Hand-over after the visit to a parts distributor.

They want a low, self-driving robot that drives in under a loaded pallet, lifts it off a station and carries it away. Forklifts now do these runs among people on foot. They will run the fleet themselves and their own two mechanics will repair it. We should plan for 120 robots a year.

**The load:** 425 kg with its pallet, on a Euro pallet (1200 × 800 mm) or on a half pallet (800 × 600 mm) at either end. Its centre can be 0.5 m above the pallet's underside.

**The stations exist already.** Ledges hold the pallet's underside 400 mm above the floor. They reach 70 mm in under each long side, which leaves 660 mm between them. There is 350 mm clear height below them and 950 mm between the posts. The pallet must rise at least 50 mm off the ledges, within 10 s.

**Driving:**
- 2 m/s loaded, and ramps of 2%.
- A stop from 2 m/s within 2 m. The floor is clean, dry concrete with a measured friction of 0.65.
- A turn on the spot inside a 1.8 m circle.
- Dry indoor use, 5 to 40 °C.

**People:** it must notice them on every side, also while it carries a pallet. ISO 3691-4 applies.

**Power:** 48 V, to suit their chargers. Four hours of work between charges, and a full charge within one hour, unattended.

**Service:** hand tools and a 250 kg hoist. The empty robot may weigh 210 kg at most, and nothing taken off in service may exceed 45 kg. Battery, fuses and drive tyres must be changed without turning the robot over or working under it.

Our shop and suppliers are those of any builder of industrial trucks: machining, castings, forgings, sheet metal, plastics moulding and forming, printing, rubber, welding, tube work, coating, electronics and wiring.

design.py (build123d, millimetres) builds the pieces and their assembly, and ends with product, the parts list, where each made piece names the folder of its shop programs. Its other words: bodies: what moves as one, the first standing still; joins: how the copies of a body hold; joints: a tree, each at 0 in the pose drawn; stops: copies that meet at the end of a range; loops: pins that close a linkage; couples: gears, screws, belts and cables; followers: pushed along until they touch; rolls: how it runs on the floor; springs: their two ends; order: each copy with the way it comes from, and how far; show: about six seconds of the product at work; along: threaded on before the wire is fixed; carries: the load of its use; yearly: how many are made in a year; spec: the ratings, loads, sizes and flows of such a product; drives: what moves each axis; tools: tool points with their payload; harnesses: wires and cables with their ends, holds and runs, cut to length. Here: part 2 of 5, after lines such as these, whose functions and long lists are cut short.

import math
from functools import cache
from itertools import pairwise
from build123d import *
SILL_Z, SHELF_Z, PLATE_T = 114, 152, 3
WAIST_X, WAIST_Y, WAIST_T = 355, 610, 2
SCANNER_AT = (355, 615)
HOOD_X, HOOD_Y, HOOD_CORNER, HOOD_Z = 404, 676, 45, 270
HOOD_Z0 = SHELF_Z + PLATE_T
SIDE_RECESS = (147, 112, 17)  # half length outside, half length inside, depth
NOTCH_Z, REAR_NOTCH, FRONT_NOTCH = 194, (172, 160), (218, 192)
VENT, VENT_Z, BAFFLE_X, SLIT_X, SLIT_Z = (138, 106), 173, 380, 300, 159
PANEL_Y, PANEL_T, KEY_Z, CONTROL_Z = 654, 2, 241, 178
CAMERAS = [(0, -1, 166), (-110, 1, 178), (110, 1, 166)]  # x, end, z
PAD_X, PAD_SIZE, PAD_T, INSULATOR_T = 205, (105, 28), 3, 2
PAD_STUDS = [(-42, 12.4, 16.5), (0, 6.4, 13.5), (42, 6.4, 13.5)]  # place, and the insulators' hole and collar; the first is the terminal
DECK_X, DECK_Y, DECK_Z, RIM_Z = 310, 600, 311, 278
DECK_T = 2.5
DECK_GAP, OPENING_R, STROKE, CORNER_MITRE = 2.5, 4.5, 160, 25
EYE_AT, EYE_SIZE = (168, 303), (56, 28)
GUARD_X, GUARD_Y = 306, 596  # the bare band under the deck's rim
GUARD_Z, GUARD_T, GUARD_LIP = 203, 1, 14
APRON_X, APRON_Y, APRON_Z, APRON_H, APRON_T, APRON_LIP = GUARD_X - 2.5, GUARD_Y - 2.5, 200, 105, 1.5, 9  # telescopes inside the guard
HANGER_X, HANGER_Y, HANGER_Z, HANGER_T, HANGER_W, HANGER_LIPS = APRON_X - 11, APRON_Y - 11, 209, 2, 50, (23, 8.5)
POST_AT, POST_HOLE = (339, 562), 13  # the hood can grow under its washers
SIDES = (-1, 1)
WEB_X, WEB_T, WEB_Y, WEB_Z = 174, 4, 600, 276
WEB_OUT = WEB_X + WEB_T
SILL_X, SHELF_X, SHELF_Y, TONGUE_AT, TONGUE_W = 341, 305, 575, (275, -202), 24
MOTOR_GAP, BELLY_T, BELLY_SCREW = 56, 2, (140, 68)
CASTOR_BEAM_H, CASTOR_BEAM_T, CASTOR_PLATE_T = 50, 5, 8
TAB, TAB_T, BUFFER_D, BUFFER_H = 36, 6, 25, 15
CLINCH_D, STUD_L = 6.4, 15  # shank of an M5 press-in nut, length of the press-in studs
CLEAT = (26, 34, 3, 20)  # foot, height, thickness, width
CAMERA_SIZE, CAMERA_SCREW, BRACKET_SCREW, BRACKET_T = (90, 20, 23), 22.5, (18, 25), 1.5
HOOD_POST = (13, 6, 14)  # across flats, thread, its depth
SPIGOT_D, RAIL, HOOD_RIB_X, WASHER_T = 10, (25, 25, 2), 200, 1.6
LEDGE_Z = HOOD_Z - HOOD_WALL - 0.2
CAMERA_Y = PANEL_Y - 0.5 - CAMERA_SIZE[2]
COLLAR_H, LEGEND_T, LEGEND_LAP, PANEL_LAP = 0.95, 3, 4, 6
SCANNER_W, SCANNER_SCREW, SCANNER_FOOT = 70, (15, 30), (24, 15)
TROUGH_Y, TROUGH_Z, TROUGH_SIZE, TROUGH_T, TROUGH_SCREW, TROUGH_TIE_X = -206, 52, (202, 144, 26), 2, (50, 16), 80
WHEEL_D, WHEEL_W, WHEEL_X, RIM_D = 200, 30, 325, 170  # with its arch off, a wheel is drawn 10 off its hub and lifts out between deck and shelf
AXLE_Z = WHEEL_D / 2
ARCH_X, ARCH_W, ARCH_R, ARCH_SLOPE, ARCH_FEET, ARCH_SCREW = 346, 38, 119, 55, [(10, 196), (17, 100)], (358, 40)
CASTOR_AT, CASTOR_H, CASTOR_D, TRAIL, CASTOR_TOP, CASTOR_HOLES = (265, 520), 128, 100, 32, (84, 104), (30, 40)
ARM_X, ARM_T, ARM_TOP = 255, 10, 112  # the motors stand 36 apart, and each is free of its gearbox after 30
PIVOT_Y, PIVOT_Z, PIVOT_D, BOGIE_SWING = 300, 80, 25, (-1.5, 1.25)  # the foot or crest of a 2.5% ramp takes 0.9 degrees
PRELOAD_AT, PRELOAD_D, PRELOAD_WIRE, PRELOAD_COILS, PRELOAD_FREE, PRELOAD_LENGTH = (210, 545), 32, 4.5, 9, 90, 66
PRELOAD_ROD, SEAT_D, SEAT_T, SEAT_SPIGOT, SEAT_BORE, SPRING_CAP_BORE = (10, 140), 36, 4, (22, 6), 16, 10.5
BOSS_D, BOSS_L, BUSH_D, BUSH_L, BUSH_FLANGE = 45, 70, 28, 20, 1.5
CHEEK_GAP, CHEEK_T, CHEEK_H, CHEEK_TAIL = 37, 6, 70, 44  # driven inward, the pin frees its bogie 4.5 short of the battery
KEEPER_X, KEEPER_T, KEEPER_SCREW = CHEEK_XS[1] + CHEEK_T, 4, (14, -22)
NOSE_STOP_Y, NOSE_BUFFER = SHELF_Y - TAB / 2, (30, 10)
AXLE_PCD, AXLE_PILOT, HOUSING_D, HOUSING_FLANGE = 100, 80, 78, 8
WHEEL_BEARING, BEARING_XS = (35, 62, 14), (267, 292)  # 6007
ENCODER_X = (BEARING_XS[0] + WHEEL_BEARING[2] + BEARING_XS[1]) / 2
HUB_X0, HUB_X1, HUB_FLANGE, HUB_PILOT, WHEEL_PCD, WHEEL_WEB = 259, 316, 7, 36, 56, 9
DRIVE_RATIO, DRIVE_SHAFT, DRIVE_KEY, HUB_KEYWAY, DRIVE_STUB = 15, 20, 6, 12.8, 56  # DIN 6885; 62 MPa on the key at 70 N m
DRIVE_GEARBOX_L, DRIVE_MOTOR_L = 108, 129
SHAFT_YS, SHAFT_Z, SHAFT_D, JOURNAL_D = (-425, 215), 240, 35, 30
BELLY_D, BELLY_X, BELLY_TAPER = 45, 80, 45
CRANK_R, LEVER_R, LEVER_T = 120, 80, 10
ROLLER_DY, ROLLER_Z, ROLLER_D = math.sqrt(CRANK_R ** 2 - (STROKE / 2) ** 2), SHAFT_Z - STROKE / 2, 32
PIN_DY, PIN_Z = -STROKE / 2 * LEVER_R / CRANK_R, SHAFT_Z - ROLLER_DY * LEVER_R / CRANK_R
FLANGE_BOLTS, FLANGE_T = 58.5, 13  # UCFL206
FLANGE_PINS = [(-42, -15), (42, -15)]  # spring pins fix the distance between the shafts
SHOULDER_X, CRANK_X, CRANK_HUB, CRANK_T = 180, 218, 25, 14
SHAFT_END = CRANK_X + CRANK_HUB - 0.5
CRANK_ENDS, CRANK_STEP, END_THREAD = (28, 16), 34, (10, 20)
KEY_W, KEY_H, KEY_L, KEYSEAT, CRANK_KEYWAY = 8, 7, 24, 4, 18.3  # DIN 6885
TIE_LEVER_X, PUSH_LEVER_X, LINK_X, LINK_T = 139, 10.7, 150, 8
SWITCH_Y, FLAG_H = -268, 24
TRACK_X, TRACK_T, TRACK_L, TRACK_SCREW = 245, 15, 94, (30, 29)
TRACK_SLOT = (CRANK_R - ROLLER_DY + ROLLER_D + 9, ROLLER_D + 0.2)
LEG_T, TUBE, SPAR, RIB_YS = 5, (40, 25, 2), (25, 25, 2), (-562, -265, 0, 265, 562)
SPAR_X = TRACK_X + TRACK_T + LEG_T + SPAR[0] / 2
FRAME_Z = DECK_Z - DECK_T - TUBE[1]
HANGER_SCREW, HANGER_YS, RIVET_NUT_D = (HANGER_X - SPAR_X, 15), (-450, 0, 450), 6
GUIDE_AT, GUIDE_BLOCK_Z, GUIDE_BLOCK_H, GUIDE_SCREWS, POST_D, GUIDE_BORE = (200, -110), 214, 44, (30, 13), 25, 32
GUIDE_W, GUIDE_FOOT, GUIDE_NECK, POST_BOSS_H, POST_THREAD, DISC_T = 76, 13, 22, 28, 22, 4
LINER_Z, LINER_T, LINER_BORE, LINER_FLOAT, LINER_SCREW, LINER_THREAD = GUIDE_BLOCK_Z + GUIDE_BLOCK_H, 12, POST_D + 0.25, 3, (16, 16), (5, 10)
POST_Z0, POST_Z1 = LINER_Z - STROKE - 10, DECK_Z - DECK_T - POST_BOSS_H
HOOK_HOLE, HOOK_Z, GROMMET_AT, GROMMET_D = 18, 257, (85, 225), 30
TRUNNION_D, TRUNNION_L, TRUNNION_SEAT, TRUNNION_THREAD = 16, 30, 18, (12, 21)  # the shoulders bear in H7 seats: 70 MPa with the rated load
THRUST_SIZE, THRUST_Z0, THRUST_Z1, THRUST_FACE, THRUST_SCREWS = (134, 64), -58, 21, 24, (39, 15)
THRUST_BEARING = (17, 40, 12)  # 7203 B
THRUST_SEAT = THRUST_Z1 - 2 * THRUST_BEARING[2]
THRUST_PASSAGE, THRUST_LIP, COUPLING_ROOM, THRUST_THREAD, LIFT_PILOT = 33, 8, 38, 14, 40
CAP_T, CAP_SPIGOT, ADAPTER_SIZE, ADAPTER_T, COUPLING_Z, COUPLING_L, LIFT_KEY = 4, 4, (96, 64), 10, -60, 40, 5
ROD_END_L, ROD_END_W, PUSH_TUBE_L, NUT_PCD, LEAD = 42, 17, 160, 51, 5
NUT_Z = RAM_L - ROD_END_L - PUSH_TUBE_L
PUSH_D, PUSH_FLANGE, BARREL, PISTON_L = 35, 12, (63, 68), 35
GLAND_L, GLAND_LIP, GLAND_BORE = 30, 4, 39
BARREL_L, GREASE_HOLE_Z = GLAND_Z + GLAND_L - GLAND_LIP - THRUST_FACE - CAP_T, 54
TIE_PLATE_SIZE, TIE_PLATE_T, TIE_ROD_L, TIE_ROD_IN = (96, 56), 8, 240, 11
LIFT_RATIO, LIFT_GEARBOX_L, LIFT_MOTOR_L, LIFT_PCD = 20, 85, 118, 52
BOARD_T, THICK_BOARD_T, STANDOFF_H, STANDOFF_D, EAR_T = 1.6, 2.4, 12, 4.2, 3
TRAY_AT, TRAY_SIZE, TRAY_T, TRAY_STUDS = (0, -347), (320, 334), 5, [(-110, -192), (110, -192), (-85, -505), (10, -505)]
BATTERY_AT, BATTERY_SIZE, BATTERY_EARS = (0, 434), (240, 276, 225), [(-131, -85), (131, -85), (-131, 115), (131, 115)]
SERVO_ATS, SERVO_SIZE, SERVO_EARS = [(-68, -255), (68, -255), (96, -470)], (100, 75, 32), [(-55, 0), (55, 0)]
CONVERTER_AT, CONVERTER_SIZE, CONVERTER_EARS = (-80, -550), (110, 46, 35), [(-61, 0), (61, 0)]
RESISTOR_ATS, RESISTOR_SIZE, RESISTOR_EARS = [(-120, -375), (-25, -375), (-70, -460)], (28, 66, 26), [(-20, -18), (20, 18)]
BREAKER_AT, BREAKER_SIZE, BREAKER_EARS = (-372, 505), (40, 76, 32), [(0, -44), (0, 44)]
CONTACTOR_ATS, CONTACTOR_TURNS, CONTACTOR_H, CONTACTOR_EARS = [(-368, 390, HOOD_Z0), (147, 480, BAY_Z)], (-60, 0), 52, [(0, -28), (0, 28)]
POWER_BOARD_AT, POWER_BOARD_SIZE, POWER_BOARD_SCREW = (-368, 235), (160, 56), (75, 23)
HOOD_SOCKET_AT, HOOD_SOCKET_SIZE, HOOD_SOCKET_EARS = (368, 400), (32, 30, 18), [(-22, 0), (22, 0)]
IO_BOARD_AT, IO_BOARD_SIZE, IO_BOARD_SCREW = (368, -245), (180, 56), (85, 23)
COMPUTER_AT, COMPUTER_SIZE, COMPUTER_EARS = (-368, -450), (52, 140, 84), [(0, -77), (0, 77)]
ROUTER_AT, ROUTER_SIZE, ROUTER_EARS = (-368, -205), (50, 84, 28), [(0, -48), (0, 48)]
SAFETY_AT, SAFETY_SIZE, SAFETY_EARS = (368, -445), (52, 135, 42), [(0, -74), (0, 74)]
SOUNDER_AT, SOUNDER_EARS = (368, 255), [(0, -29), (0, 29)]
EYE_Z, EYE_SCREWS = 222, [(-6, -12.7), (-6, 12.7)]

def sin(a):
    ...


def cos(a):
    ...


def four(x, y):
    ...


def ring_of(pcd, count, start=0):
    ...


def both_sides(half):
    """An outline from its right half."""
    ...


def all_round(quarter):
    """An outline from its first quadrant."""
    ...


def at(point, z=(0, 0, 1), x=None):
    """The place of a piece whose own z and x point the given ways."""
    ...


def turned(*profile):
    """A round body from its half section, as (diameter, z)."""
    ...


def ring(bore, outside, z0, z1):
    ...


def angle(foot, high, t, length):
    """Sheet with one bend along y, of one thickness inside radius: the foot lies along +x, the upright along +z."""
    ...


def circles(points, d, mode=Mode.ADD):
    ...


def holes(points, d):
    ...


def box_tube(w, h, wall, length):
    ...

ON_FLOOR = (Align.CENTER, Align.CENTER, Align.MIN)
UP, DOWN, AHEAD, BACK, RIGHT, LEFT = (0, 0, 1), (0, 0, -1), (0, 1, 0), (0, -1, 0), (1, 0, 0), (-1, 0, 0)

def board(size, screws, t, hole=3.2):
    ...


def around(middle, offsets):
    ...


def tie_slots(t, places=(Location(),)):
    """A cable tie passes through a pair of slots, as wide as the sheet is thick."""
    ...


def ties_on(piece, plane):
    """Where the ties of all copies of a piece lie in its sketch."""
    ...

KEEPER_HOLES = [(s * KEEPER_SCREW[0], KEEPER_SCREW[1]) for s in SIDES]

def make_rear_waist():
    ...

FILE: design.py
def make_front_waist():
    with BuildPart() as wall:
        add(make_rear_waist())
        with BuildSketch(Plane.YZ):
            for x, _, collar in PAD_STUDS:
                circles([(0, WAIST_X + s * (PAD_X + x)) for s in SIDES], collar + 0.5)
        extrude(amount=WAIST_T, mode=Mode.SUBTRACT)
    return wall.part


IO_SCREWS = around(IO_BOARD_AT, four(*IO_BOARD_SCREW[::-1]))
POWER_SCREWS = around(POWER_BOARD_AT, four(*POWER_BOARD_SCREW[::-1]))
SHELF_UNIT_SCREWS = [*around(COMPUTER_AT, COMPUTER_EARS), *around(ROUTER_AT, ROUTER_EARS), *around(SAFETY_AT, SAFETY_EARS), *around(SOUNDER_AT, SOUNDER_EARS),
                     *around(BREAKER_AT, BREAKER_EARS), *around(HOOD_SOCKET_AT, HOOD_SOCKET_EARS), *around(CONTACTOR_ATS[0], ring_of(2 * CONTACTOR_EARS[1][1], 2, 90 + CONTACTOR_TURNS[0]))]
TRAY_UNIT_SCREWS = [*[p for a in SERVO_ATS for p in around(a, SERVO_EARS)], *[p for a in RESISTOR_ATS for p in around(a, RESISTOR_EARS)]]
FLOOR_UNIT_SCREWS = [*around(CONVERTER_AT, CONVERTER_EARS), *around(CONTACTOR_ATS[1], CONTACTOR_EARS)]
CAMERA_FEET = [(x + s * BRACKET_SCREW[1], end * (CAMERA_Y - BRACKET_SCREW[0])) for x, end, _ in CAMERAS for s in SIDES]
SCANNER_BACK = SCANNER_AT[0] - SCANNER_W / 2
SCANNER_FEET = [(s * (SCANNER_BACK - SCANNER_FOOT[0]), s * SCANNER_AT[1] + t * SCANNER_FOOT[1]) for s in SIDES for t in SIDES]


def make_shelf():
    """The ceiling of the scanner slot, on which hood, sensors and controls stand."""
    def half(lap):
        return [(BAFFLE_X, SIDE_RECESS[1]), (HOOD_X, SIDE_RECESS[0]), (HOOD_X, HOOD_Y - HOOD_CORNER), (HOOD_X - HOOD_CORNER, HOOD_Y),
                (lap + PANEL_LAP + 4, HOOD_Y), (lap + PANEL_LAP + 4, PANEL_Y)]
    with BuildPart() as shelf:
        with BuildSketch() as plan:
            Polygon(*both_sides(half(FRONT_NOTCH[0])), *[(-x, -y) for x, y in both_sides(half(REAR_NOTCH[0]))], align=None)
            Polygon(*all_round([(WAIST_X - WAIST_T - 1, 105), (SHELF_X, 105), (SHELF_X, 450), (SHELF_X + 6, 460), (SHELF_X + 6, SHELF_Y)]), align=None, mode=Mode.SUBTRACT)
            with Locations((TONGUE_AT[0] - TONGUE_W / 2, TONGUE_AT[1])):  # a tongue, to which the lamps' cables are tied below the apron
                Rectangle(SHELF_X - TONGUE_AT[0] + TONGUE_W, TONGUE_W, align=(Align.MIN, Align.CENTER))
            fillet(plan.vertices(), 3)
            holes([(s * SCANNER_AT[0], s * SCANNER_AT[1]) for s in SIDES], 65)
            holes(four(*POST_AT), 6)
            holes(SCANNER_FEET, 5)
            holes([*SHELF_UNIT_SCREWS, *CAMERA_FEET, *four(*ARCH_SCREW)], 3)
            holes([*POWER_SCREWS, *IO_SCREWS], STANDOFF_D)
            tie_slots(PLATE_T, ties_on("Shelf", Plane.XY))
        extrude(amount=PLATE_T)
    return shelf.part


def make_vent_baffle():
    """The wall behind the opening in each side of the hood."""
    with BuildPart() as baffle:
        with BuildSketch():
            RectangleRounded(2 * VENT[0], VENT_Z + 3 - HOOD_Z0, 2, align=(Align.CENTER, Align.MIN))
        extrude(amount=WAIST_T)
    return baffle.part


def make_panel_cleat():
    with BuildPart() as cleat:
        add(angle(*CLEAT))
        with BuildSketch(Plane.YZ):
            circles([(0, CONTROL_Z - HOOD_Z0)], CLINCH_D)
        extrude(amount=CLEAT[2], mode=Mode.SUBTRACT)
    return cleat.part


def make_hood_rib():
    """Props the hood's end; the lowered apron stands on its step."""
    step, back, front = APRON_Y - 5, DECK_Y + 4, DECK_Y + 34
    with BuildPart() as rib:
        with BuildSketch() as plan:
            Polygon((back - 6, HOOD_Z0), (front, HOOD_Z0), (front, LEDGE_Z), (back, LEDGE_Z), (back, APRON_Z), (step, APRON_Z), (step, APRON_Z - 10), align=None)
            fillet(plan.vertices(), 1)
        extrude(amount=PLATE_T)
    return rib.part


# ---- Trays and brackets

def make_belly_plate():
    with BuildPart() as plate:
        with BuildSketch():
            RectangleRounded(2 * WEB_OUT + 6, 2 * BELLY_SCREW[1] + 22, 6)
            holes(four(*BELLY_SCREW), 5.5)
        extrude(amount=BELLY_T)
    return plate.part


def make_heat_plate():
    with BuildPart() as plate:
        with BuildSketch():
            with Locations(TRAY_AT):
                RectangleRounded(*TRAY_SIZE, 6)
            with Locations([(s * WEB_X, RIB_YS[1]) for s in SIDES]):  # it passes the buffer tabs
                RectangleRounded(2 * TAB + 4, TAB + 6, 2, mode=Mode.SUBTRACT)
            holes(TRAY_STUDS, 6)
            holes(TRAY_UNIT_SCREWS, 3)
            tie_slots(TRAY_T, ties_on("Heat plate", Plane.XY))
        extrude(amount=TRAY_T)
    return plate.part


def arch_outline(r, low):
    """Three tangents to a circle round the axle, down to this height over the shelf."""
    drop = HOOD_Z0 - AXLE_Z
    return [Vector(p) for p in both_sides([((r - (drop + low) * cos(ARCH_SLOPE)) / sin(ARCH_SLOPE), low), (r * sin(ARCH_SLOPE / 2) / cos(ARCH_SLOPE / 2), r - drop)])]


def make_wheel_arch():
    """Closes the shelf over a drive wheel, and keeps its spray off the boards. It lies on its outer wall, roof folded up and foot down; its corners get a bead of sealant."""
    t = BRACKET_T
    wall, roof = arch_outline(ARCH_R - t, 2 * t), arch_outline(ARCH_R, 0.2)
    with BuildPart() as arch:
        with BuildSketch():
            Polygon(*wall, align=None)
        extrude(amount=t)
        for (a, b), (c, d) in zip(pairwise(wall), pairwise(roof)):
            inside = Vector(UP).cross(b - a).normalized()
            add(angle(2.5 * t, 3 * t, t, (b - a).length - 2 * t).moved(at((a + b) / 2 - inside * 2 * t, UP, inside)))
            with Locations(at((c + d) / 2 + (0, 0, 3 * t), UP, inside)):
                Box(t, (d - c).length - 0.2, ARCH_W - 3 * t, align=(Align.MAX, Align.CENTER, Align.MIN))
        for width, length in ARCH_FEET:
            add(angle(2.5 * t, width, t, length).moved(at((0, 0, t), DOWN, AHEAD)))
        with BuildSketch(Plane.XZ):
            circles([(s * ARCH_SCREW[1], ARCH_X - ARCH_SCREW[0]) for s in SIDES], 3.6)
        extrude(amount=-t, mode=Mode.SUBTRACT)
    return arch.part


def make_cable_trough():
    """The lamps' two loops lie in it on their way to the bumper, walled off from the wheel and the floor."""
    (length, width, high), t = TROUGH_SIZE, TROUGH_T
    with BuildPart() as trough:
        with BuildSketch():
            with Locations((2 * t, 0)):
                Rectangle(length - 2 * t, width - 4 * t, align=(Align.MIN, Align.CENTER))
            with Locations([(TROUGH_TIE_X, s * 5) for s in SIDES]):  # for a cable tie
                SlotOverall(9, 3, mode=Mode.SUBTRACT)
        extrude(amount=t)
        add(angle(10, high, t, width - 4 * t))
        for s in SIDES:
            add(angle(10, high, t, length - 2 * t).moved(at((length / 2 + t, s * width / 2, 0), UP, (0, -s, 0))))
        with BuildSketch(Plane.YZ):
            circles([(s * TROUGH_SCREW[0], TROUGH_SCREW[1]) for s in SIDES], 5.5)
        extrude(amount=t, mode=Mode.SUBTRACT)
    return trough.part


def make_scanner_bracket():
    with BuildPart() as bracket:
        add(angle(34, 42, PLATE_T, 50))
        with BuildSketch():
            circles([(SCANNER_FOOT[0], s * SCANNER_FOOT[1]) for s in SIDES], 5.5)
        extrude(amount=PLATE_T, mode=Mode.SUBTRACT)
        with BuildSketch(Plane.YZ), Locations([(s * SCANNER_SCREW[0], SCANNER_SCREW[1]) for s in SIDES]):
            SlotCenterToCenter(3, 5.5, rotation=90)  # for levelling
        extrude(amount=PLATE_T, mode=Mode.SUBTRACT)
    return bracket.part


def make_camera_bracket():
    heights = sorted({z - HOOD_Z0 for *_, z in CAMERAS})
    with BuildPart() as bracket:
        add(angle(26, 34, BRACKET_T, 66))
        with BuildSketch():
            circles([(BRACKET_SCREW[0], s * BRACKET_SCREW[1]) for s in SIDES], 3.6)
        extrude(amount=BRACKET_T, mode=Mode.SUBTRACT)
        with BuildSketch(Plane.YZ):
            circles([(s * CAMERA_SCREW, z) for s in SIDES for z in heights], 3.4)
            with Locations((0, sum(heights) / 2)):
                RectangleRounded(16, 20, 1)
        extrude(amount=BRACKET_T, mode=Mode.SUBTRACT)
    return bracket.part


HOOD_POST_L, RAIL_SEAT = HOOD_Z - HOOD_Z0, LEDGE_Z - RAIL[1] - HOOD_Z0


def hood_post_blank():
    return turned((0, 0), (HOOD_POST[0] + 3, 0), (HOOD_POST[0] + 3, RAIL_SEAT), (SPIGOT_D, RAIL_SEAT), (SPIGOT_D, HOOD_POST_L - 0.5), (SPIGOT_D - 1, HOOD_POST_L), (0, HOOD_POST_L))


def make_hood_post():
    """Its spigot passes through rail and hood, and takes the pull of the hood's screw."""
    with BuildPart() as post:
        with BuildSketch():
            RegularPolygon(HOOD_POST[0] / 2, 6, major_radius=False)
        extrude(amount=HOOD_POST_L)
        add(hood_post_blank(), mode=Mode.INTERSECT)
        for end in (at((0, 0, HOOD_POST_L)), at((0, 0, 0), DOWN)):
            add(tapped(*HOOD_POST[1:]).moved(end), mode=Mode.SUBTRACT)
    return post.part


def make_hood_rail():
    with BuildPart() as rail:
        add(box_tube(*RAIL, 2 * POST_AT[1] + 30))
        with Locations([(s * POST_AT[1], 0) for s in SIDES]):
            Hole(SPIGOT_D / 2 + 0.25)
    return rail.part


PITCH = {3: 0.5, 4: 0.7, 5: 0.8, 6: 1, 8: 1.25, 10: 1.5, 12: 1.75, 16: 2}


def tapped(d, depth):
    """The room of a blind tapped hole below z = 0, with its run-out and drill point."""
    core, end = d - PITCH[d], -depth - 2 * PITCH[d]
    return turned((0, 0), (d, 0), (d, -depth), (core, -depth), (core, end), (0, end - 0.3 * core))


# ---- Bogies and drive wheels

def make_bogie_arm():
    seat, nose, low = CASTOR_H + CASTOR_PLATE_T, NOSE_STOP_Y - TAB / 2 - 4, PIVOT_Z - 36
    with BuildPart() as arm:
        with BuildSketch() as plan:
            Polygon((-62, AXLE_Z - 61), (40, AXLE_Z - 61), (90, low), (PIVOT_Y + 60, low), (458, seat), (nose, seat), (nose, seat + 10), (490, seat + 28), (426, seat + 28),
                    (372, ARM_TOP), (82, ARM_TOP), (36, AXLE_Z + 61), (-62, AXLE_Z + 61), align=None)
            fillet(plan.vertices().filter_by_position(Axis.X, 0, nose - 1), 12)
            fillet(plan.vertices().group_by(Axis.X)[0], 58)
            holes([(0, AXLE_Z)], AXLE_PILOT)
            holes(around((0, AXLE_Z), ring_of(AXLE_PCD, 4)), 8)
            holes(around((0, AXLE_Z), ring_of(AXLE_PCD, 4, 45)), 6.6)
            holes([(PIVOT_Y, PIVOT_Z)], BOSS_D)
        extrude(amount=ARM_T)
    return arm.part


def pivot_boss(bore):
    d, mouth = BOSS_D - 0.1, BUSH_D + 1
    lead_in = (mouth - bore) / 2
    return turned((mouth, 0), (d - 1, 0), (d, 0.5), (d, BOSS_L - 0.5), (d - 1, BOSS_L), (mouth, BOSS_L), (bore, BOSS_L - lead_in), (bore, lead_in))


def make_pivot_boss():
    """The seats of its bushes are reamed once it is welded into the arm."""
    return pivot_boss(BUSH_D)


def make_pivot_pin():
    d, tip = PIVOT_D - 0.04, -2 * (CHEEK_GAP + CHEEK_T) - 3
    return turned((0, tip), (d - 2, tip), (d, tip + 2), (d, -0.1), (19, -0.1), (19, KEEPER_T + 0.2), (d, KEEPER_T + 0.2), (d, 9), (d - 2, 10), (0, 10))


def make_keeper():
    with BuildPart() as keeper:
        with BuildSketch():
            with Locations((0, -9.8)):
                RectangleRounded(48, 22, 2, align=(Align.CENTER, Align.MAX))
            holes(KEEPER_HOLES, 6.6)
        extrude(amount=KEEPER_T)
    return keeper.part


def make_bogie_spring():
    return ring(PRELOAD_D - 2 * PRELOAD_WIRE, PRELOAD_D, 0, PRELOAD_LENGTH)


def make_spring_seat():
    """Centres the spring on the nose bridge; the rod swings in its bore."""
    d, high = SEAT_SPIGOT
    half = [(SEAT_D, SEAT_T / 2), (d, SEAT_T / 2), (d, SEAT_T / 2 + high - 1), (d - 2, SEAT_T / 2 + high), (SEAT_BORE, SEAT_T / 2 + high)]
    return turned(*[(a, -z) for a, z in half[::-1]], *half)


def make_spring_cap():
    (d, high), bore = SEAT_SPIGOT, SPRING_CAP_BORE
    return turned((bore, -SEAT_T), (SEAT_D, -SEAT_T), (SEAT_D, 0), (d, 0), (d, high - 1), (d - 2, high), (bore, high))


HOUSING_X = ARM_X + ARM_T


def bearing_housing_blank():
    seat, clip, lip = WHEEL_BEARING[1], BEARING_XS[0] - HOUSING_X, BEARING_XS[1] + WHEEL_BEARING[2] - HOUSING_X
    pilot = AXLE_PILOT - 0.04
    return turned((seat + 2, -5), (pilot - 1, -5), (pilot, -4.5), (pilot, 0), (116, 0), (116, HOUSING_FLANGE), (HOUSING_D, HOUSING_FLANGE), (HOUSING_D, lip + 1), (HOUSING_D - 2, lip + 2),
                  (55, lip + 2), (55, lip), (seat, lip), (seat, clip), (65, clip), (65, clip - 2.15), (seat, clip - 2.15), (seat, -4))  # DIN 472 groove


def make_bearing_housing():
    with BuildPart() as housing:
        add(bearing_housing_blank())
        with BuildSketch():
            circles(ring_of(AXLE_PCD, 4), 6.6)
            circles(ring_of(AXLE_PCD, 4, 45), 9)
        extrude(amount=HOUSING_FLANGE, mode=Mode.SUBTRACT)
        with BuildSketch(Plane.YZ):
            with Locations((0, ENCODER_X - HOUSING_X)):
                Circle(4)
        extrude(amount=HOUSING_D, mode=Mode.SUBTRACT)
    return housing.part


BEARING_GAP = BEARING_XS[1] - BEARING_XS[0] - WHEEL_BEARING[2]


def bearing_spacer_blank():
    return ring(55, WHEEL_BEARING[1] - 0.1, 0, BEARING_GAP)


def make_bearing_spacer():
    with BuildPart() as spacer:
        add(bearing_spacer_blank())
        with BuildSketch(Plane.YZ), Locations((0, BEARING_GAP / 2)):
            Circle(4.25)
        extrude(amount=HOUSING_D, mode=Mode.SUBTRACT)
    return spacer.part


def hub_blank():
    z = lambda x: x - HUB_X1
    d, shoulder, pilot = WHEEL_BEARING[0], z(BEARING_XS[1] + WHEEL_BEARING[2]), HUB_PILOT - 0.05
    return turned((DRIVE_SHAFT + 1, z(HUB_X0)), (d - 2, z(HUB_X0)), (d, z(HUB_X0 + 1)), (d, z(BEARING_XS[0] + 1)), (d + 0.01, z(BEARING_XS[0] + 2)), (d + 0.01, shoulder), (d + 7, shoulder),
                  (d + 7, -HUB_FLANGE), (74, -HUB_FLANGE), (74, 0), (pilot, 0), (pilot, 2.5), (pilot - 1, 3), (DRIVE_SHAFT, 3), (DRIVE_SHAFT, z(HUB_X0 + 0.5)))


def make_hub():
    with BuildPart() as hub:
        add(hub_blank())
        with BuildSketch():
            with Locations(ring_of(WHEEL_PCD, 6)):
                Circle(4)
            Rectangle(HUB_KEYWAY, DRIVE_KEY, align=(Align.MIN, Align.CENTER))  # DIN 6885 keyway
        extrude(amount=100, both=True, mode=Mode.SUBTRACT)
    return hub.part


def wheel_blank():
    a, b = WHEEL_X - WHEEL_W / 2 - HUB_X1, WHEEL_X + WHEEL_W / 2 - HUB_X1
    return turned((HUB_PILOT + 1, 0), (RIM_D - 22, 0), (RIM_D - 10, a), (RIM_D, a), (RIM_D, b), (RIM_D - 10, b), (RIM_D - 14, WHEEL_WEB + 4), (RIM_D - 22, WHEEL_WEB),
                  (HUB_PILOT, WHEEL_WEB), (HUB_PILOT, 0.5))


def make_wheel_centre():
    with BuildPart() as wheel:
        add(wheel_blank())
        with Locations(ring_of(WHEEL_PCD, 6)):
            Hole(4.5)
    return wheel.part


def make_tyre():
    with BuildPart() as tyre:
        Cylinder(WHEEL_D / 2, WHEEL_W)
        fillet(tyre.edges().filter_by(GeomType.CIRCLE), 4)
        Hole(RIM_D / 2)
    return tyre.part


# ---- Lift

def lift_shaft_blank(belly=False):
    d, j = SHAFT_D, JOURNAL_D - 0.02
    half = [(BELLY_D, BELLY_X), (d, BELLY_X + BELLY_TAPER)] * belly + [(d, SHOULDER_X), (j, SHOULDER_X), (j, SHAFT_END - 1), (j - 2, SHAFT_END), (0, SHAFT_END)]
    return turned(*[(a, -z) for a, z in half[::-1]], *half)


def lift_shaft(belly):
    with BuildPart() as shaft:
        add(lift_shaft_blank(belly))
        with BuildSketch(Plane.YZ.offset(JOURNAL_D / 2 - KEYSEAT)), Locations([(0, s * SHAFT_END) for s in SIDES]):
            SlotCenterToCenter(2 * KEY_L, KEY_W, rotation=90)
        extrude(amount=KEY_H, mode=Mode.SUBTRACT)
        for s in SIDES:
            add(tapped(*END_THREAD).moved(at((0, 0, s * SHAFT_END), (0, 0, s))), mode=Mode.SUBTRACT)
    return shaft.part


def make_lift_shaft():
    return lift_shaft(False)


def make_driven_lift_shaft():
    return lift_shaft(True)


def lever_plan(length, hub, tip):
    """Two circles along x, and the tangents between them."""
    lean = math.degrees(math.acos((hub - tip) / length))
    a, b = (hub * cos(lean), hub * sin(lean)), (length + tip * cos(lean), tip * sin(lean))
    with BuildSketch() as plan:
        with BuildLine():
            ThreePointArc(a, (-hub, 0), (a[0], -a[1]))
            Line((a[0], -a[1]), (b[0], -b[1]))
            ThreePointArc((b[0], -b[1]), (length + tip, 0), b)
            Line(b, a)
        make_face()
    return plan.sketch


def lever(eye, seat):
    with BuildPart() as arm:
        with BuildSketch():
            add(lever_plan(LEVER_R, seat / 2 + 10, 16))
            holes([(0, 0)], seat + 0.3)
            holes([(LEVER_R, 0)], eye)
        extrude(amount=LEVER_T)
    return arm.part


def make_tie_lever():
    return lever(10, SHAFT_D)


def make_push_lever():
    return lever(16, BELLY_D)

def make_crank():
    with BuildPart() as crank:
        with BuildSketch():
            add(lever_plan(CRANK_R, *CRANK_ENDS))
            holes([(0, 0)], JOURNAL_D)
            holes([(CRANK_R, 0)], 12)
            Rectangle(CRANK_KEYWAY, KEY_W, align=(Align.MIN, Align.CENTER), mode=Mode.SUBTRACT)
        extrude(amount=-CRANK_HUB)
        with Locations((CRANK_STEP, 0, -CRANK_T)):
            Box(CRANK_R, CRANK_R, CRANK_HUB, align=(Align.MIN, Align.CENTER, Align.MAX), mode=Mode.SUBTRACT)
    return crank.part


def make_end_disc():
    with BuildPart() as disc:
        Cylinder(20, DISC_T, align=ON_FLOOR)
        Hole(5.5)
    return disc.part


LINK_L = SHAFT_YS[1] - SHAFT_YS[0]


def make_tie_link():
    with BuildPart() as link:
        with BuildSketch():
            Rectangle(LINK_L, 16, align=(Align.MIN, Align.CENTER))
            with Locations((0, 0), (LINK_L, 0)):
                Circle(16)
            with Locations((SWITCH_Y - SHAFT_YS[0] - PIN_DY, 0)):  # flag for the end switches
                RectangleRounded(14, FLAG_H + 7, 2, align=(Align.CENTER, Align.MIN))
            holes([(0, 0), (LINK_L, 0)], 14)
        extrude(amount=LINK_T)
    return link.part


CLEVIS_W = 2 * (PUSH_LEVER_X + LEVER_T)


def make_clevis_pin():
    d, groove = 15.95, -CLEVIS_W - 0.2
    return turned((0, groove - 5), (d - 2, groove - 5), (d, groove - 4), (d, groove - 1.35), (12, groove - 1.35), (12, groove), (d, groove), (d, 0), (21, 0), (21, 4), (0, 4))  # DIN 6799 groove


def make_rod_end_washer():
    """Keeps the rod end upright between the levers, and so the ball nut from turning."""
    return ring(22.5, 38, 0, 2)


def make_track():
    with BuildPart() as track:
        with BuildSketch():
            with Locations((0, 7)):
                RectangleRounded(TRACK_L, 66, 8)
            with Locations((0, -0.08)):
                SlotOverall(*TRACK_SLOT, mode=Mode.SUBTRACT)
            holes([(s * TRACK_SCREW[0], TRACK_SCREW[1]) for s in SIDES], 8)
        extrude(amount=TRACK_T)
    return track.part


def make_guide_block():
    foot = WEB_OUT - GUIDE_AT[0]
    with BuildPart() as block:
        with BuildSketch():
            Polygon(*[(y, x) for x, y in both_sides([(-GUIDE_W / 2, foot), (-GUIDE_W / 2, foot + GUIDE_FOOT), (-GUIDE_NECK, foot + GUIDE_FOOT), (-GUIDE_NECK, GUIDE_NECK)])], align=None)
        extrude(amount=GUIDE_BLOCK_H / 2, both=True)
        Hole(GUIDE_BORE / 2)
        with BuildSketch(Plane.YZ), Locations(four(*GUIDE_SCREWS)):
            Circle(3.3)
        extrude(amount=foot, mode=Mode.SUBTRACT)
        for x, y in four(*LINER_SCREW):
            add(tapped(*LINER_THREAD).moved(at((x, y, GUIDE_BLOCK_H / 2))), mode=Mode.SUBTRACT)
    return block.part


def guide_liner(free):
    """So short that a post may lean in it by a degree; free: how far the post may stand to either side."""
    with BuildPart() as liner:
        with BuildSketch():
            RectangleRounded(2 * GUIDE_NECK - 1, 2 * GUIDE_NECK, 3)
            if free:
                SlotCenterToCenter(2 * free, LINER_BORE, mode=Mode.SUBTRACT)
            else:
                holes([(0, 0)], LINER_BORE)
            holes(four(*LINER_SCREW), 5.3)
        extrude(amount=LINER_T)
    return liner.part


def make_guide_liner():
    """Locates the deck."""
    return guide_liner(0)


def make_slotted_liner():
    """Only keeps the deck from turning, so that the two posts can't fight each other."""
    return guide_liner(LINER_FLOAT)


POST_L, POST_FLATS = POST_Z1 - POST_Z0, (22, 10)


def guide_post_blank():
    return turned((0, -POST_L), (POST_D - 2, -POST_L), (POST_D, 2 - POST_L), (POST_D, 0), (13, 0), (13, 4), (16, 4), (16, POST_THREAD - 1.5), (13, POST_THREAD), (0, POST_THREAD))


def make_guide_post():
    with BuildPart() as post:
        add(guide_post_blank())
        with Locations([(0, s * (POST_FLATS[0] / 2 + 5), -POST_FLATS[1] / 2) for s in SIDES]):
            Box(POST_D, 10, POST_FLATS[1], mode=Mode.SUBTRACT)
    return post.part


COUPLING_SCREWS = (COUPLING_Z + 12, COUPLING_Z + COUPLING_L - 8)


def make_thrust_housing():
    seat, lip = THRUST_BEARING[1], THRUST_SEAT - THRUST_LIP
    trunnion = [turned((0, 0), (TRUNNION_D, 0), (TRUNNION_D, TRUNNION_SEAT - 0.5), (TRUNNION_D + 1, TRUNNION_SEAT), (0, TRUNNION_SEAT)), tapped(*TRUNNION_THREAD)]
    with BuildPart() as housing:
        with Locations((0, 0, THRUST_Z0)):
            Box(*THRUST_SIZE, THRUST_FACE - THRUST_Z0, align=ON_FLOOR)
        add(turned((0, THRUST_Z0), (COUPLING_ROOM, THRUST_Z0), (COUPLING_ROOM, lip), (THRUST_PASSAGE, lip), (THRUST_PASSAGE, THRUST_SEAT), (seat, THRUST_SEAT),
                   (seat, THRUST_FACE - 0.5), (seat + 1, THRUST_FACE), (0, THRUST_FACE)), mode=Mode.SUBTRACT)
        for x, y in four(*THRUST_SCREWS):
            add(tapped(6, THRUST_THREAD).moved(at((x, y, THRUST_FACE))), mode=Mode.SUBTRACT)
            add(tapped(6, THRUST_THREAD).moved(at((x, y, THRUST_Z0), DOWN)), mode=Mode.SUBTRACT)
        for s in SIDES:
            with Locations(at((s * (THRUST_SIZE[0] / 2 - TRUNNION_SEAT), 0, 0), (s, 0, 0))):
                add(trunnion, mode=Mode.SUBTRACT)
        with BuildSketch(Plane.XZ), Locations([(0, z) for z in COUPLING_SCREWS]):
            Circle(5)  # for the key of the coupling's clamp screws
        extrude(amount=THRUST_SIZE[1], mode=Mode.SUBTRACT)
    return housing.part


def make_thrust_cap():
    """Its pilot sits in the bearings' bore and clamps them; its spigot and shoulder centre and square the guide tube."""
    pilot, spigot, low, top = THRUST_BEARING[1] - 0.02, BARREL[0] - 0.02, THRUST_Z1 - THRUST_FACE, CAP_T + CAP_SPIGOT
    return turned((THRUST_PASSAGE, low), (pilot, low), (pilot, 0), (BARREL[1], 0), (BARREL[1], CAP_T), (spigot, CAP_T), (spigot, top - 0.5), (spigot - 1, top), (THRUST_PASSAGE, top))


def make_tie_plate():
    """Four rods draw it down on gland, guide tube and cap."""
    with BuildPart() as plate:
        with BuildSketch():
            RectangleRounded(*TIE_PLATE_SIZE, 10)
            holes([(0, 0)], GLAND_BORE - 1)
            holes(four(*THRUST_SCREWS), 6.6)
        extrude(amount=TIE_PLATE_T)
    return plate.part


def make_gearbox_adapter():
    with BuildPart() as plate:
        with BuildSketch():
            RectangleRounded(*ADAPTER_SIZE, 3)
            holes([(0, 0)], LIFT_PILOT)
            holes(four(*THRUST_SCREWS), 6.6)
        extrude(amount=ADAPTER_T)
        with Locations([(x, y, ADAPTER_T) for x, y in ring_of(LIFT_PCD, 4, 45)]):
            CounterBoreHole(2.75, 4.75, 5.5)
    return plate.part


PUSH_BORE = 122


def push_tube_blank():
    d = PUSH_D - 0.08  # f7 once chromed
    return turned((27, 0), (62, 0), (62, PUSH_FLANGE), (d, PUSH_FLANGE), (d, PUSH_TUBE_L - 10), (d - 9, PUSH_TUBE_L), (16, PUSH_TUBE_L), (16, PUSH_BORE), (27, PUSH_BORE))


def make_push_tube():
    with BuildPart() as tube:
        add(push_tube_blank())
        with Locations(ring_of(NUT_PCD, 4, 45)):  # DIN 69051 nut flange
            Hole(3)
    return tube.part


def guide_tube_blank():
    bore, outside = BARREL
    return turned((bore + 1, 0), (outside, 0), (outside, BARREL_L), (bore + 1, BARREL_L), (bore, BARREL_L - 0.5), (bore, 0.5))


def make_guide_tube():
    """Piston and gland guide the ram in it, and keep bending off the ball nut."""
    with BuildPart() as tube:
        add(guide_tube_blank())
        with Locations(at((0, 0, GREASE_HOLE_Z), BACK)):  # breather, and the way to the nut's grease port
            Cylinder(5, BARREL[1], align=ON_FLOOR, mode=Mode.SUBTRACT)
    return tube.part


def ram_piston_blank():
    d = BARREL[0] - 0.15
    return turned((40.1, 0), (d - 1, 0), (d, 0.5), (d, PISTON_L), (40.1, PISTON_L))


def make_ram_piston():
    with BuildPart() as piston:
        add(ram_piston_blank())
        with Locations(ring_of(NUT_PCD, 4, 45)):
            Hole(3.2)
    return piston.part


def make_rod_gland():
    d, neck = BARREL[0] - 0.03, GLAND_L - GLAND_LIP
    return turned((GLAND_BORE + 1, 0), (d - 2, 0), (d, 1), (d, neck), (BARREL[1], neck), (BARREL[1], GLAND_L), (GLAND_BORE, GLAND_L), (GLAND_BORE, 0.5))


# ---- Deck

def make_deck_tray():
    """Lies face down, its rim folded up."""
    bend, rim = 2 * DECK_T, DECK_Z - RIM_Z
    side, end = angle(10, rim, DECK_T, 2 * (DECK_Y - bend)), angle(10, rim, DECK_T, 2 * (DECK_X - bend))
    with BuildPart() as tray:
        with BuildSketch():
            Rectangle(2 * (DECK_X - bend), 2 * (DECK_Y - bend))
            with Locations(four(*EYE_AT)):
                SlotOverall(*EYE_SIZE, mode=Mode.SUBTRACT)
        extrude(amount=DECK_T)
        for s in SIDES:
            add(side.moved(at((s * DECK_X, 0, 0), UP, (-s, 0, 0))))
            add(end.moved(at((0, s * DECK_Y, 0), UP, (0, -s, 0))))
    return tray.part


def make_deck_corner():
    """Welded into the open corner of the rim, and dressed flush."""
    slope = math.tan(math.radians(CORNER_MITRE))
    with BuildPart() as corner:
        Box(2 * DECK_T, 2 * DECK_T, DECK_Z - RIM_Z, align=ON_FLOOR)
        split(bisect_by=Plane((0, 0, DECK_Z - RIM_Z - DECK_T), z_dir=(slope, slope, 1)), keep=Keep.BOTTOM)
    return corner.part


def deck_tube(section, length, nuts=()):
    with BuildPart() as tube:
        add(box_tube(*section, length))
        with BuildSketch():
            circles([*nuts, (60, 0)], RIVET_NUT_D)  # the last is a weld vent
        extrude(amount=-section[1], mode=Mode.SUBTRACT)
    return tube.part


RIB_L = 2 * SPAR_X - SPAR[0]


def make_deck_spar():
    return deck_tube(SPAR, 2 * RIB_YS[-1] + TUBE[0], [(y + s * HANGER_SCREW[1], 0) for y in HANGER_YS for s in SIDES])


def make_deck_rib():
    return deck_tube(TUBE, RIB_L)


def make_deck_end_rib():
    return deck_tube(TUBE, RIB_L, [(s * HANGER_SCREW[1], HANGER_Y - HANGER_SCREW[0] - RIB_YS[-1]) for s in SIDES])


def make_post_rib():
    with BuildPart() as rib:
        add(make_deck_rib())
        with Locations([(s * GUIDE_AT[0], 0) for s in SIDES]):
            Hole(POST_D / 2)
    return rib.part


def make_deck_leg():
    low, high = ROLLER_D / 2 + 2, FRAME_Z + 14 - ROLLER_Z
    with BuildPart() as leg:
        with BuildSketch() as plan:
            Polygon(*both_sides([(TRACK_L / 2, low), (TRACK_L / 2 - 15, high)]), align=None)
            fillet(plan.vertices(), 5)
            holes([(s * TRACK_SCREW[0], TRACK_SCREW[1]) for s in SIDES], 9)
        extrude(amount=LEG_T)
    return leg.part


def make_post_boss():
    d = POST_D - 0.2
    return turned((16, 0), (d, 0), (d, POST_BOSS_H - 1), (d - 2, POST_BOSS_H), (16, POST_BOSS_H))


def lipped_strip(high, length, t, lip, lip_length):
    """The strip lies on z = 0, its lip folded up."""
    with BuildPart() as strip:
        add(angle(10, lip, t, lip_length))
        with Locations((3 * t, 0, 0)):
            Box(high - 3 * t, length, t, align=(Align.MIN, Align.CENTER, Align.MIN))
    return strip.part


def guard(length, lip_length):
    """Spot welded under the tray. The apron slides inside it, so that no ledge faces up and nothing closes on a finger as the deck comes down."""
    return lipped_strip(DECK_Z - DECK_T - GUARD_Z, length, GUARD_T, GUARD_LIP, lip_length)


def make_side_guard():
    return guard(2 * (GUARD_Y - GUARD_T), 2 * (GUARD_Y - GUARD_LIP - 2))


def make_end_guard():
    """Below the deck's corners it laps the ends of the side guards."""
    with BuildPart() as strip:
        add(guard(2 * (GUARD_X - GUARD_T), 2 * (GUARD_X - 4)))
        with Locations((DECK_Z - DECK_T - RIM_Z + 0.5, 0, 0)):
            Box(RIM_Z - 0.5 - GUARD_Z, 2 * GUARD_X, GUARD_T, align=(Align.MIN, Align.CENTER, Align.MIN))
    return strip.part


def make_side_apron():
    return lipped_strip(APRON_H, 2 * APRON_Y, APRON_T, APRON_LIP, 2 * (APRON_Y - APRON_LIP - 2))


def make_end_apron():
    return lipped_strip(APRON_H, 2 * (APRON_X - APRON_T), APRON_T, APRON_LIP, 2 * (APRON_X - 4))


def make_apron_hanger():
    """Screwed under the deck; its hook picks up the apron's lip, so that no gap opens over the stroke."""
    high = FRAME_Z - HANGER_Z
    with BuildPart() as hanger:
        add(angle(high / 2, HANGER_LIPS[0], HANGER_T, HANGER_W))
        add(angle(high / 2, HANGER_LIPS[1] + HANGER_T, HANGER_T, HANGER_W).moved(at((high, 0, HANGER_T), DOWN, LEFT)))
        with BuildSketch(Plane.YZ):
            circles([(s * HANGER_SCREW[1], HANGER_SCREW[0]) for s in SIDES], 4.8)
        extrude(amount=HANGER_T, mode=Mode.SUBTRACT)
    return hanger.part


# ---- Boards

def make_power_board():
    return board(POWER_BOARD_SIZE, four(*POWER_BOARD_SCREW), THICK_BOARD_T)


def make_io_board():
    return board(IO_BOARD_SIZE, four(*IO_BOARD_SCREW), THICK_BOARD_T)


# ---- Bought parts
#

CAP_HEAD = {3: 5.5, 4: 7, 5: 8.5, 6: 10, 8: 13, 10: 16, 12: 18, 14: 21}
BUTTON_HEAD = {3: 5.7, 4: 7.6, 5: 9.5, 6: 10.5, 8: 14, 10: 17.5}


def hexagon(flats, bore, high):
    with BuildPart() as nut:
        with BuildSketch():
            RegularPolygon(flats / 2, 6, major_radius=False)
            if bore:
                holes([(0, 0)], bore)
        extrude(amount=high)
    return nut.part


@cache
def lock_nut(d):
    flats, steel, high = {5: (8, 4.7, 6.2), 6: (10, 5.2, 7), 10: (16, 8.4, 11.4), 14: (21, 12.8, 17)}[d]
    with BuildPart() as nut:
        add(hexagon(flats, d, steel))
        add(turned((d, steel), (0.94 * flats, steel), (0.8 * flats, high), (d, high)))
    return nut.part


def with_socket(body, flats, top, depth):
    with BuildPart() as screw:
        add(body)
        with BuildSketch(Plane.XY.offset(top)):
            RegularPolygon(flats / 2, 6, major_radius=False)
        extrude(amount=-depth, mode=Mode.SUBTRACT)
    return screw.part


@cache
def cap_screw(d, length):
    head = CAP_HEAD[d]
    return with_socket(turned((0, -length), (d - 0.8, -length), (d, 0.4 - length), (d, 0), (head, 0), (head, 0.9 * d), (0.9 * head, d), (0, d)), 0.8 * d, d, 0.55 * d)


@cache
def button_screw(d, length):
    head, high = BUTTON_HEAD[d], 0.55 * d
    return with_socket(turned((0, -length), (d - 0.8, -length), (d, 0.4 - length), (d, 0), (head, 0), (head, 0.15 * high), (0.9 * head, 0.4 * high), (0.45 * head, high), (0, high)),
                       0.6 * d, high, 0.6 * high)


@cache
def shoulder_screw(d, shoulder, thread, length, head, high):
    top = shoulder + high
    return with_socket(turned((0, -length), (thread, -length), (thread, 0), (d - 0.04, 0), (d - 0.04, shoulder), (head, shoulder), (head, top), (0, top)), d / 2, top, 5)


def dry_bush(bore, seat, length, flange=0):
    """Wrapped PTFE-lined bush below z = 0, as delivered: its seat closes it by 0.04, to 0.04 over the nominal bore."""
    collar = [(flange, 0), (flange, BUSH_FLANGE), (bore + 0.08, BUSH_FLANGE)] if flange else [(bore + 0.08, 0)]
    return turned((bore + 0.08, -length), (seat - 0.5, -length), (seat + 0.04, 0.6 - length), (seat + 0.04, 0), *collar)


def tapping_screw(d, length, head, high):
    return with_socket(turned((0, -length), (0.2 * d, -length), (d, 0.8 * d - length), (d, 0), (head, 0), (head, 0.6 * high), (0.65 * head, high), (0, high)), 0.7 * d, high, 0.6 * high)


def bearing_rings(bore, outside, width):
    between = bore + 0.32 * (outside - bore)
    return ring(bore, between, 0, width), ring(between + 0.2, outside, 0, width)


def open_ring(bore, outside, t, gap):
    with BuildPart() as clip:
        add(ring(bore, outside, 0, t))
        Box(outside, gap, 2 * t, align=(Align.MIN, Align.CENTER, Align.CENTER), mode=Mode.SUBTRACT)
    return clip.part


def make_castor_top():
    with BuildPart() as top:
        with BuildSketch():
            RectangleRounded(*CASTOR_TOP, 8)
            holes(four(*CASTOR_HOLES), 9)
        extrude(amount=-4)
        add(ring(0, 68, -11, -4))
    return top.part


def make_castor_fork():
    axle = (-TRAIL, CASTOR_D / 2 - CASTOR_H)
    with BuildPart() as fork:
        with BuildSketch(Plane.YZ) as side:
            Polygon((24, -18), (-26, -18), (axle[0] - 16, axle[1] - 13), (axle[0] + 12, axle[1] - 13), align=None)
            fillet(side.vertices().group_by(Axis.Y)[0], 10)
        extrude(amount=22, both=True)
        Box(37, 200, 300, mode=Mode.SUBTRACT)
        add(ring(0, 70, -21, -11.05))
        with Locations(at((0, *axle), RIGHT)):
            Cylinder(6, 45)
    return fork.part


def make_castor_wheel():
    with BuildPart() as wheel:
        Cylinder(CASTOR_D / 2, 32)
        fillet(wheel.edges().filter_by(GeomType.CIRCLE), 4)
        Cylinder(14, 36.8)
        Hole(6.03)
    return wheel.part


def motor(square, length, pilot, pcd, shaft, screw, glands):
    """Servo motor with brake and encoder; its flange lies at z = 0, its leads leave toward -x."""
    with BuildPart() as case:
        with BuildSketch():
            RectangleRounded(square, square, 5)
            holes(ring_of(pcd, 4, 45), screw + 0.6)
        extrude(amount=-8)
        with BuildSketch(Plane.XY.offset(-8)):
            Rectangle(square, square)
            with Locations(four(square / 2, square / 2)):
                RectangleRounded(5 * screw, 5 * screw, screw, mode=Mode.SUBTRACT)
        extrude(amount=20 - length)
        add(turned((0, -length), (square - 16, -length), (square - 10, 12 - length), (0, 12 - length)))
        add(ring(0, pilot - 0.04, 0, 3))
        for z in glands:
            with Locations(at((-square / 2, 0, z), LEFT)):
                Cone(8, 6, 8, align=ON_FLOOR)
        add(rotor(square, length, shaft, 0.05), mode=Mode.SUBTRACT)
    return case.part


def rotor(square, length, shaft, play=0):
    d, core = shaft + 2 * play, square / 2 + 2 * play
    return turned((0, 20 - length - play), (d, 20 - length - play), (d, 55 - length - play), (core, 55 - length - play), (core, play - 14), (d, play - 14), (d, 30), (0, 30))


def gearbox_input(length, shaft, play=0):
    z = -length
    return turned((0, z + 31), (shaft, z + 31), (shaft, z + 5), (shaft + 16 + 2 * play, z + 5), (shaft + 16 + 2 * play, z + 36 + play), (14 + 2 * play, z + 36 + play), (14 + 2 * play, z + 50), (0, z + 50))


def gearbox_output(length, body, shaft, stub, key, play=0):
    with BuildPart() as carrier:
        add(turned((0, 50.1 - length - 2 * play), (body - 16 + 2 * play, 50.1 - length - 2 * play), (body - 16 + 2 * play, play - 16), (shaft + 2 * play, play - 16), (shaft + 2 * play, stub), (0, stub)))
        if key:
            with Locations((shaft / 2 - 0.5, 0, 9)):
                Box(key, key - 0.02, stub - 11, align=ON_FLOOR)
    return carrier.part


def gearbox(length, body, pilot, shaft, motor_pilot, motor_pcd, motor_shaft, screw):
    """Planetary gearbox; its output face lies at z = 0."""
    with BuildPart() as case:
        add(turned((0, -length), (body - 1, -length), (body - 1, 0), (pilot - 0.04, 0), (pilot - 0.04, 3), (0, 3)))
        with BuildSketch(Plane.XY.offset(-length)):
            RectangleRounded(body, body, 5)
            holes(ring_of(motor_pcd, 4, 45), screw)
        extrude(amount=20)
        add(turned((0, -length), (motor_pilot, -length), (motor_pilot, 4 - length), (motor_shaft + 4, 4 - length), (motor_shaft + 4, 32 - length), (0, 32 - length)), mode=Mode.SUBTRACT)
        add(gearbox_input(length, motor_shaft, 0.05), mode=Mode.SUBTRACT)
        add(gearbox_output(length, body, shaft, 10, 0, 0.05), mode=Mode.SUBTRACT)
    return case.part


DRIVE_GLANDS, LIFT_GLANDS = (-52, -102), (-30, -60)


def make_drive_gearbox():
    with BuildPart() as case:
        add(gearbox(DRIVE_GEARBOX_L, 80, AXLE_PILOT, DRIVE_SHAFT, 70, 90, 19, 6))
        with BuildSketch():
            RectangleRounded(90, 90, 6)
            holes([(0, 0)], 70)
            holes(ring_of(AXLE_PCD, 4, 45), 6)
        extrude(amount=-10)
        with Locations(at((0, 0, 12 - DRIVE_GEARBOX_L), RIGHT)):  # the way to the clamp hub's screw faces the belly plate; drawn without its plug
            Cylinder(4, AXLE_PILOT, align=ON_FLOOR, mode=Mode.SUBTRACT)
    return case.part


def make_lift_gearbox():
    with BuildPart() as case:
        add(gearbox(LIFT_GEARBOX_L, 61, LIFT_PILOT, 14, 50, 70, 14, 5))
        with Locations(ring_of(LIFT_PCD, 4, 45)):
            Cylinder(2.5, 20, mode=Mode.SUBTRACT)
    return case.part


def make_coupling():
    with BuildPart() as sleeve:
        add(ring(14, 34, 0, COUPLING_L))
        Box(9.3, LIFT_KEY, COUPLING_L, align=(Align.MIN, Align.CENTER, Align.MIN), mode=Mode.SUBTRACT)
    return sleeve.part


def make_ball_screw():
    end = COUPLING_Z + 24
    with BuildPart() as screw:
        add(turned((0, end), (14, end), (14, COUPLING_Z + COUPLING_L), (17, COUPLING_Z + COUPLING_L), (17, THRUST_Z1), (23, THRUST_Z1), (23, 30), (25, 31), (25, NUT_Z + 112), (0, NUT_Z + 112)))
        with Locations((6, 0, end + 1)):
            Box(4, LIFT_KEY - 0.02, 14, align=ON_FLOOR)
    return screw.part


def make_ball_nut():
    with BuildPart() as nut:
        add(turned((25.1, -51), (40, -51), (40, -10), (62, -10), (62, 0), (25.1, 0)))
        Box(62, 48, 102, mode=Mode.INTERSECT)
        with Locations(ring_of(NUT_PCD, 4, 45)):
            Hole(3.3)
    return nut.part


def make_rod_end():
    with BuildPart() as eye:
        add(ring(0, 16, -66, -15))
        with Locations(at((0, 0, 0), RIGHT)):
            Cylinder(21, ROD_END_W)
            Cylinder(11, 21)
            Hole(8)
    return eye.part


def make_flange_bearing():
    with BuildPart() as unit:
        with BuildSketch():
            for turn in (0, 180):
                add(lever_plan(FLANGE_BOLTS, 40, 15.5), rotation=turn)
            holes([(s * FLANGE_BOLTS, 0) for s in SIDES], 16)
            holes(four(*FLANGE_PINS[0]), 5)  # dowel holes
        extrude(amount=FLANGE_T)
        Cylinder(38, 31, align=ON_FLOOR)
        add(turned((0, 0), (44.6, 0), (44.6, 8.95), (50.1, 8.95), (50.1, 27.05), (44.6, 27.05), (44.6, 31), (0, 31)), mode=Mode.SUBTRACT)
    return unit.part


def proximity_switch(d, flats, reach, length):  # the lock nut, which sets the gap, is drawn as one with the barrel
    """Threaded barrel with its lock nut on z = 0; its face lies at -reach."""
    with BuildPart() as switch:
        add(ring(0, d, -reach, length - reach))
        add(hexagon(flats, 0, 4))
    return switch.part


def make_pallet_sensor():
    with BuildPart() as sensor:
        with BuildSketch():
            RectangleRounded(21, 33, 2)
            holes(EYE_SCREWS, 3.2)
        extrude(amount=12)
    return sensor.part


PLUG = {"Powerpole": (16.3, 8.4, 8), "Powerpole 3": (24.2, 8.4, 8), "Mini-Fit 2x1": (10.1, 5.9, 9), "SB175": (54.6, 25.6, 22), "RJ45": (14, 13.4, 13), "USB-A": (16.4, 8.4, 12), "M12 4": (15.4, 15.4, 9),
        **{f"Micro-Fit 2x{n}": (3 * n + 1.3, 7.3, 6) for n in range(1, 13)}, **{f"JST XH {n}": (2.5 * n + 2.7, 6.1, 5) for n in (2, 4)}}

# Sockets of the bought units: kind, mouth, the way the plug comes out, the way along its pins
SERVO_SOCKETS = {"motor": ("Powerpole 3", (25, 37.5, 18), AHEAD, RIGHT), "feedback": ("Micro-Fit 2x3", (-25, 37.5, 18), AHEAD, RIGHT),
                 "supply": ("Powerpole", (-30, -20, 32), UP, RIGHT), "control": ("Micro-Fit 2x9", (10, -25, 32), UP, RIGHT), "chopper": ("Mini-Fit 2x1", (-30, 12, 32), UP, RIGHT)}
BATTERY_SOCKETS = {"power": ("SB175", (-120, 56, 153), LEFT, BACK), "bus": ("M12 4", (120, -35, 165), RIGHT, AHEAD)}
CONVERTER_SOCKETS = {"in": ("Mini-Fit 2x1", (-40, 0, 35), UP, RIGHT), "out": ("Micro-Fit 2x4", (38, 0, 35), UP, AHEAD)}
COMPUTER_SOCKETS = {"usb1": ("USB-A", (-13, 70, 30), AHEAD, RIGHT), "usb2": ("USB-A", (-13, 70, 54), AHEAD, RIGHT), "usb3": ("USB-A", (13, 70, 42), AHEAD, RIGHT),
                    "lan": ("RJ45", (13, 70, 73), AHEAD, RIGHT), "supply": ("Micro-Fit 2x2", (-13, 70, 76), AHEAD, RIGHT)}
ROUTER_SOCKETS = {**{f"lan{k + 1}": ("RJ45", (-2, -32 + 17 * k, 28), UP, AHEAD) for k in range(4)}, "supply": ("Micro-Fit 2x1", (-2, 35, 28), UP, AHEAD)}
SAFETY_SOCKETS = {"left": ("Micro-Fit 2x12", (0, -45, 42), UP, AHEAD), "stops": ("Micro-Fit 2x7", (0, -5, 42), UP, AHEAD), "right": ("Micro-Fit 2x10", (0, 36, 42), UP, AHEAD),
                  "drives": ("Micro-Fit 2x11", (17, -46, 42), UP, AHEAD), "lan": ("RJ45", (0, 67.5, 28), AHEAD, RIGHT)}
HOOD_SOCKETS = {"hood": ("Micro-Fit 2x7", (0, -15, 11), BACK, RIGHT), "loom": ("Micro-Fit 2x7", (0, 15, 11), AHEAD, RIGHT)}
STOP_SOCKET, BUTTON_SOCKET = [(kind, (0, 0, -28), DOWN, RIGHT) for kind in ("JST XH 4", "JST XH 2")]
KEY_SOCKET, BEACON_SOCKET = ("Micro-Fit 2x4", (11, 0, -22), RIGHT, UP), ("JST XH 2", (-11, 0, -18), LEFT, UP)  # sideways, clear of the deck's guard
BATTERY_STUD = (-50, 60)  # y and z on each side
BREAKER_STUD, CONTACTOR_STUD = 27, 12  # the nuts and rubber boots that come with these terminals aren't drawn


def socketed(body, *sockets):
    with BuildPart() as unit:
        add(body)
        for kind, mouth, out, row in sockets:
            with Locations(at(mouth, out, row)):
                Box(*PLUG[kind], align=(Align.CENTER, Align.CENTER, Align.MAX), mode=Mode.SUBTRACT)
                Box(PLUG[kind][0] / 2, 0.8, PLUG[kind][2], align=(Align.CENTER, Align.CENTER, Align.MAX))  # contacts
    return unit.part


def housing(size, ears, sockets, screw=3):
    """A boxed unit on its screw ears."""
    with BuildPart() as unit:
        with BuildSketch():
            RectangleRounded(size[0], size[1], 3)
        extrude(amount=size[2])
        with BuildSketch():
            with Locations(ears):
                RectangleRounded(3 * screw + 7, 3 * screw + 7, 1)
            holes(ears, screw + 0.6)
        extrude(amount=EAR_T)
    return socketed(unit.part, *sockets.values())


def make_battery():
    with BuildPart() as pack:
        add(housing(BATTERY_SIZE, BATTERY_EARS, BATTERY_SOCKETS, 6))
        for s in SIDES:
            add(turned((0, 0), (20, 0), (20, 6), (6, 6), (6, 16), (0, 16)).moved(at((s * BATTERY_SIZE[0] / 2, *BATTERY_STUD), (s, 0, 0))))
        with BuildSketch(Plane.XZ.offset(-90), Plane.XZ.offset(90)), Locations((0, BATTERY_SIZE[2])):
            RectangleRounded(120, 56, 10)
            RectangleRounded(104, 42, 4, mode=Mode.SUBTRACT)
        extrude(amount=8, both=True)
    return pack.part


def make_computer():
    with BuildPart() as computer:
        add(housing(COMPUTER_SIZE, COMPUTER_EARS, COMPUTER_SOCKETS))
        with Locations((-COMPUTER_SIZE[0] / 2, 0, 6)), GridLocations(0, 8, 1, 15):
            Box(8, 4, COMPUTER_SIZE[2], align=ON_FLOOR, mode=Mode.SUBTRACT)
    return computer.part


def make_main_breaker():
    with BuildPart() as breaker:
        add(housing(BREAKER_SIZE, BREAKER_EARS, {}))
        with Locations((0, 0, BREAKER_SIZE[2])):
            Box(30, 26, 14, align=ON_FLOOR)
            Box(14, 6, 26, align=ON_FLOOR)  # its handle
            with GridLocations(0, 2 * BREAKER_STUD, 1, 2):
                Cylinder(3, 12, align=ON_FLOOR)
    return breaker.part


def make_grommet():
    head, barb, bore = GROMMET_D + 4, GROMMET_D + 0.8, GROMMET_D - 3
    return turned((bore, -3), (GROMMET_D - 0.6, -3), (barb, -0.1), (GROMMET_D - 0.1, -0.1), (GROMMET_D - 0.1, WEB_T), (head, WEB_T), (head, WEB_T + 2), (bore, WEB_T + 2))


def round_unit(d, high, ears):
    with BuildPart() as unit:
        with BuildSketch():
            SlotCenterToCenter(2 * ears[1][1], 12, rotation=90)
            holes(ears, 3.6)
        extrude(amount=EAR_T)
        Cylinder(d / 2, high, align=ON_FLOOR)
    return unit.part


def make_contactor():
    with BuildPart() as contactor:
        add(round_unit(44, CONTACTOR_H, CONTACTOR_EARS))
        with Locations([(0, s * CONTACTOR_STUD, CONTACTOR_H) for s in SIDES]):
            Cylinder(3, 12, align=ON_FLOOR)
    return contactor.part
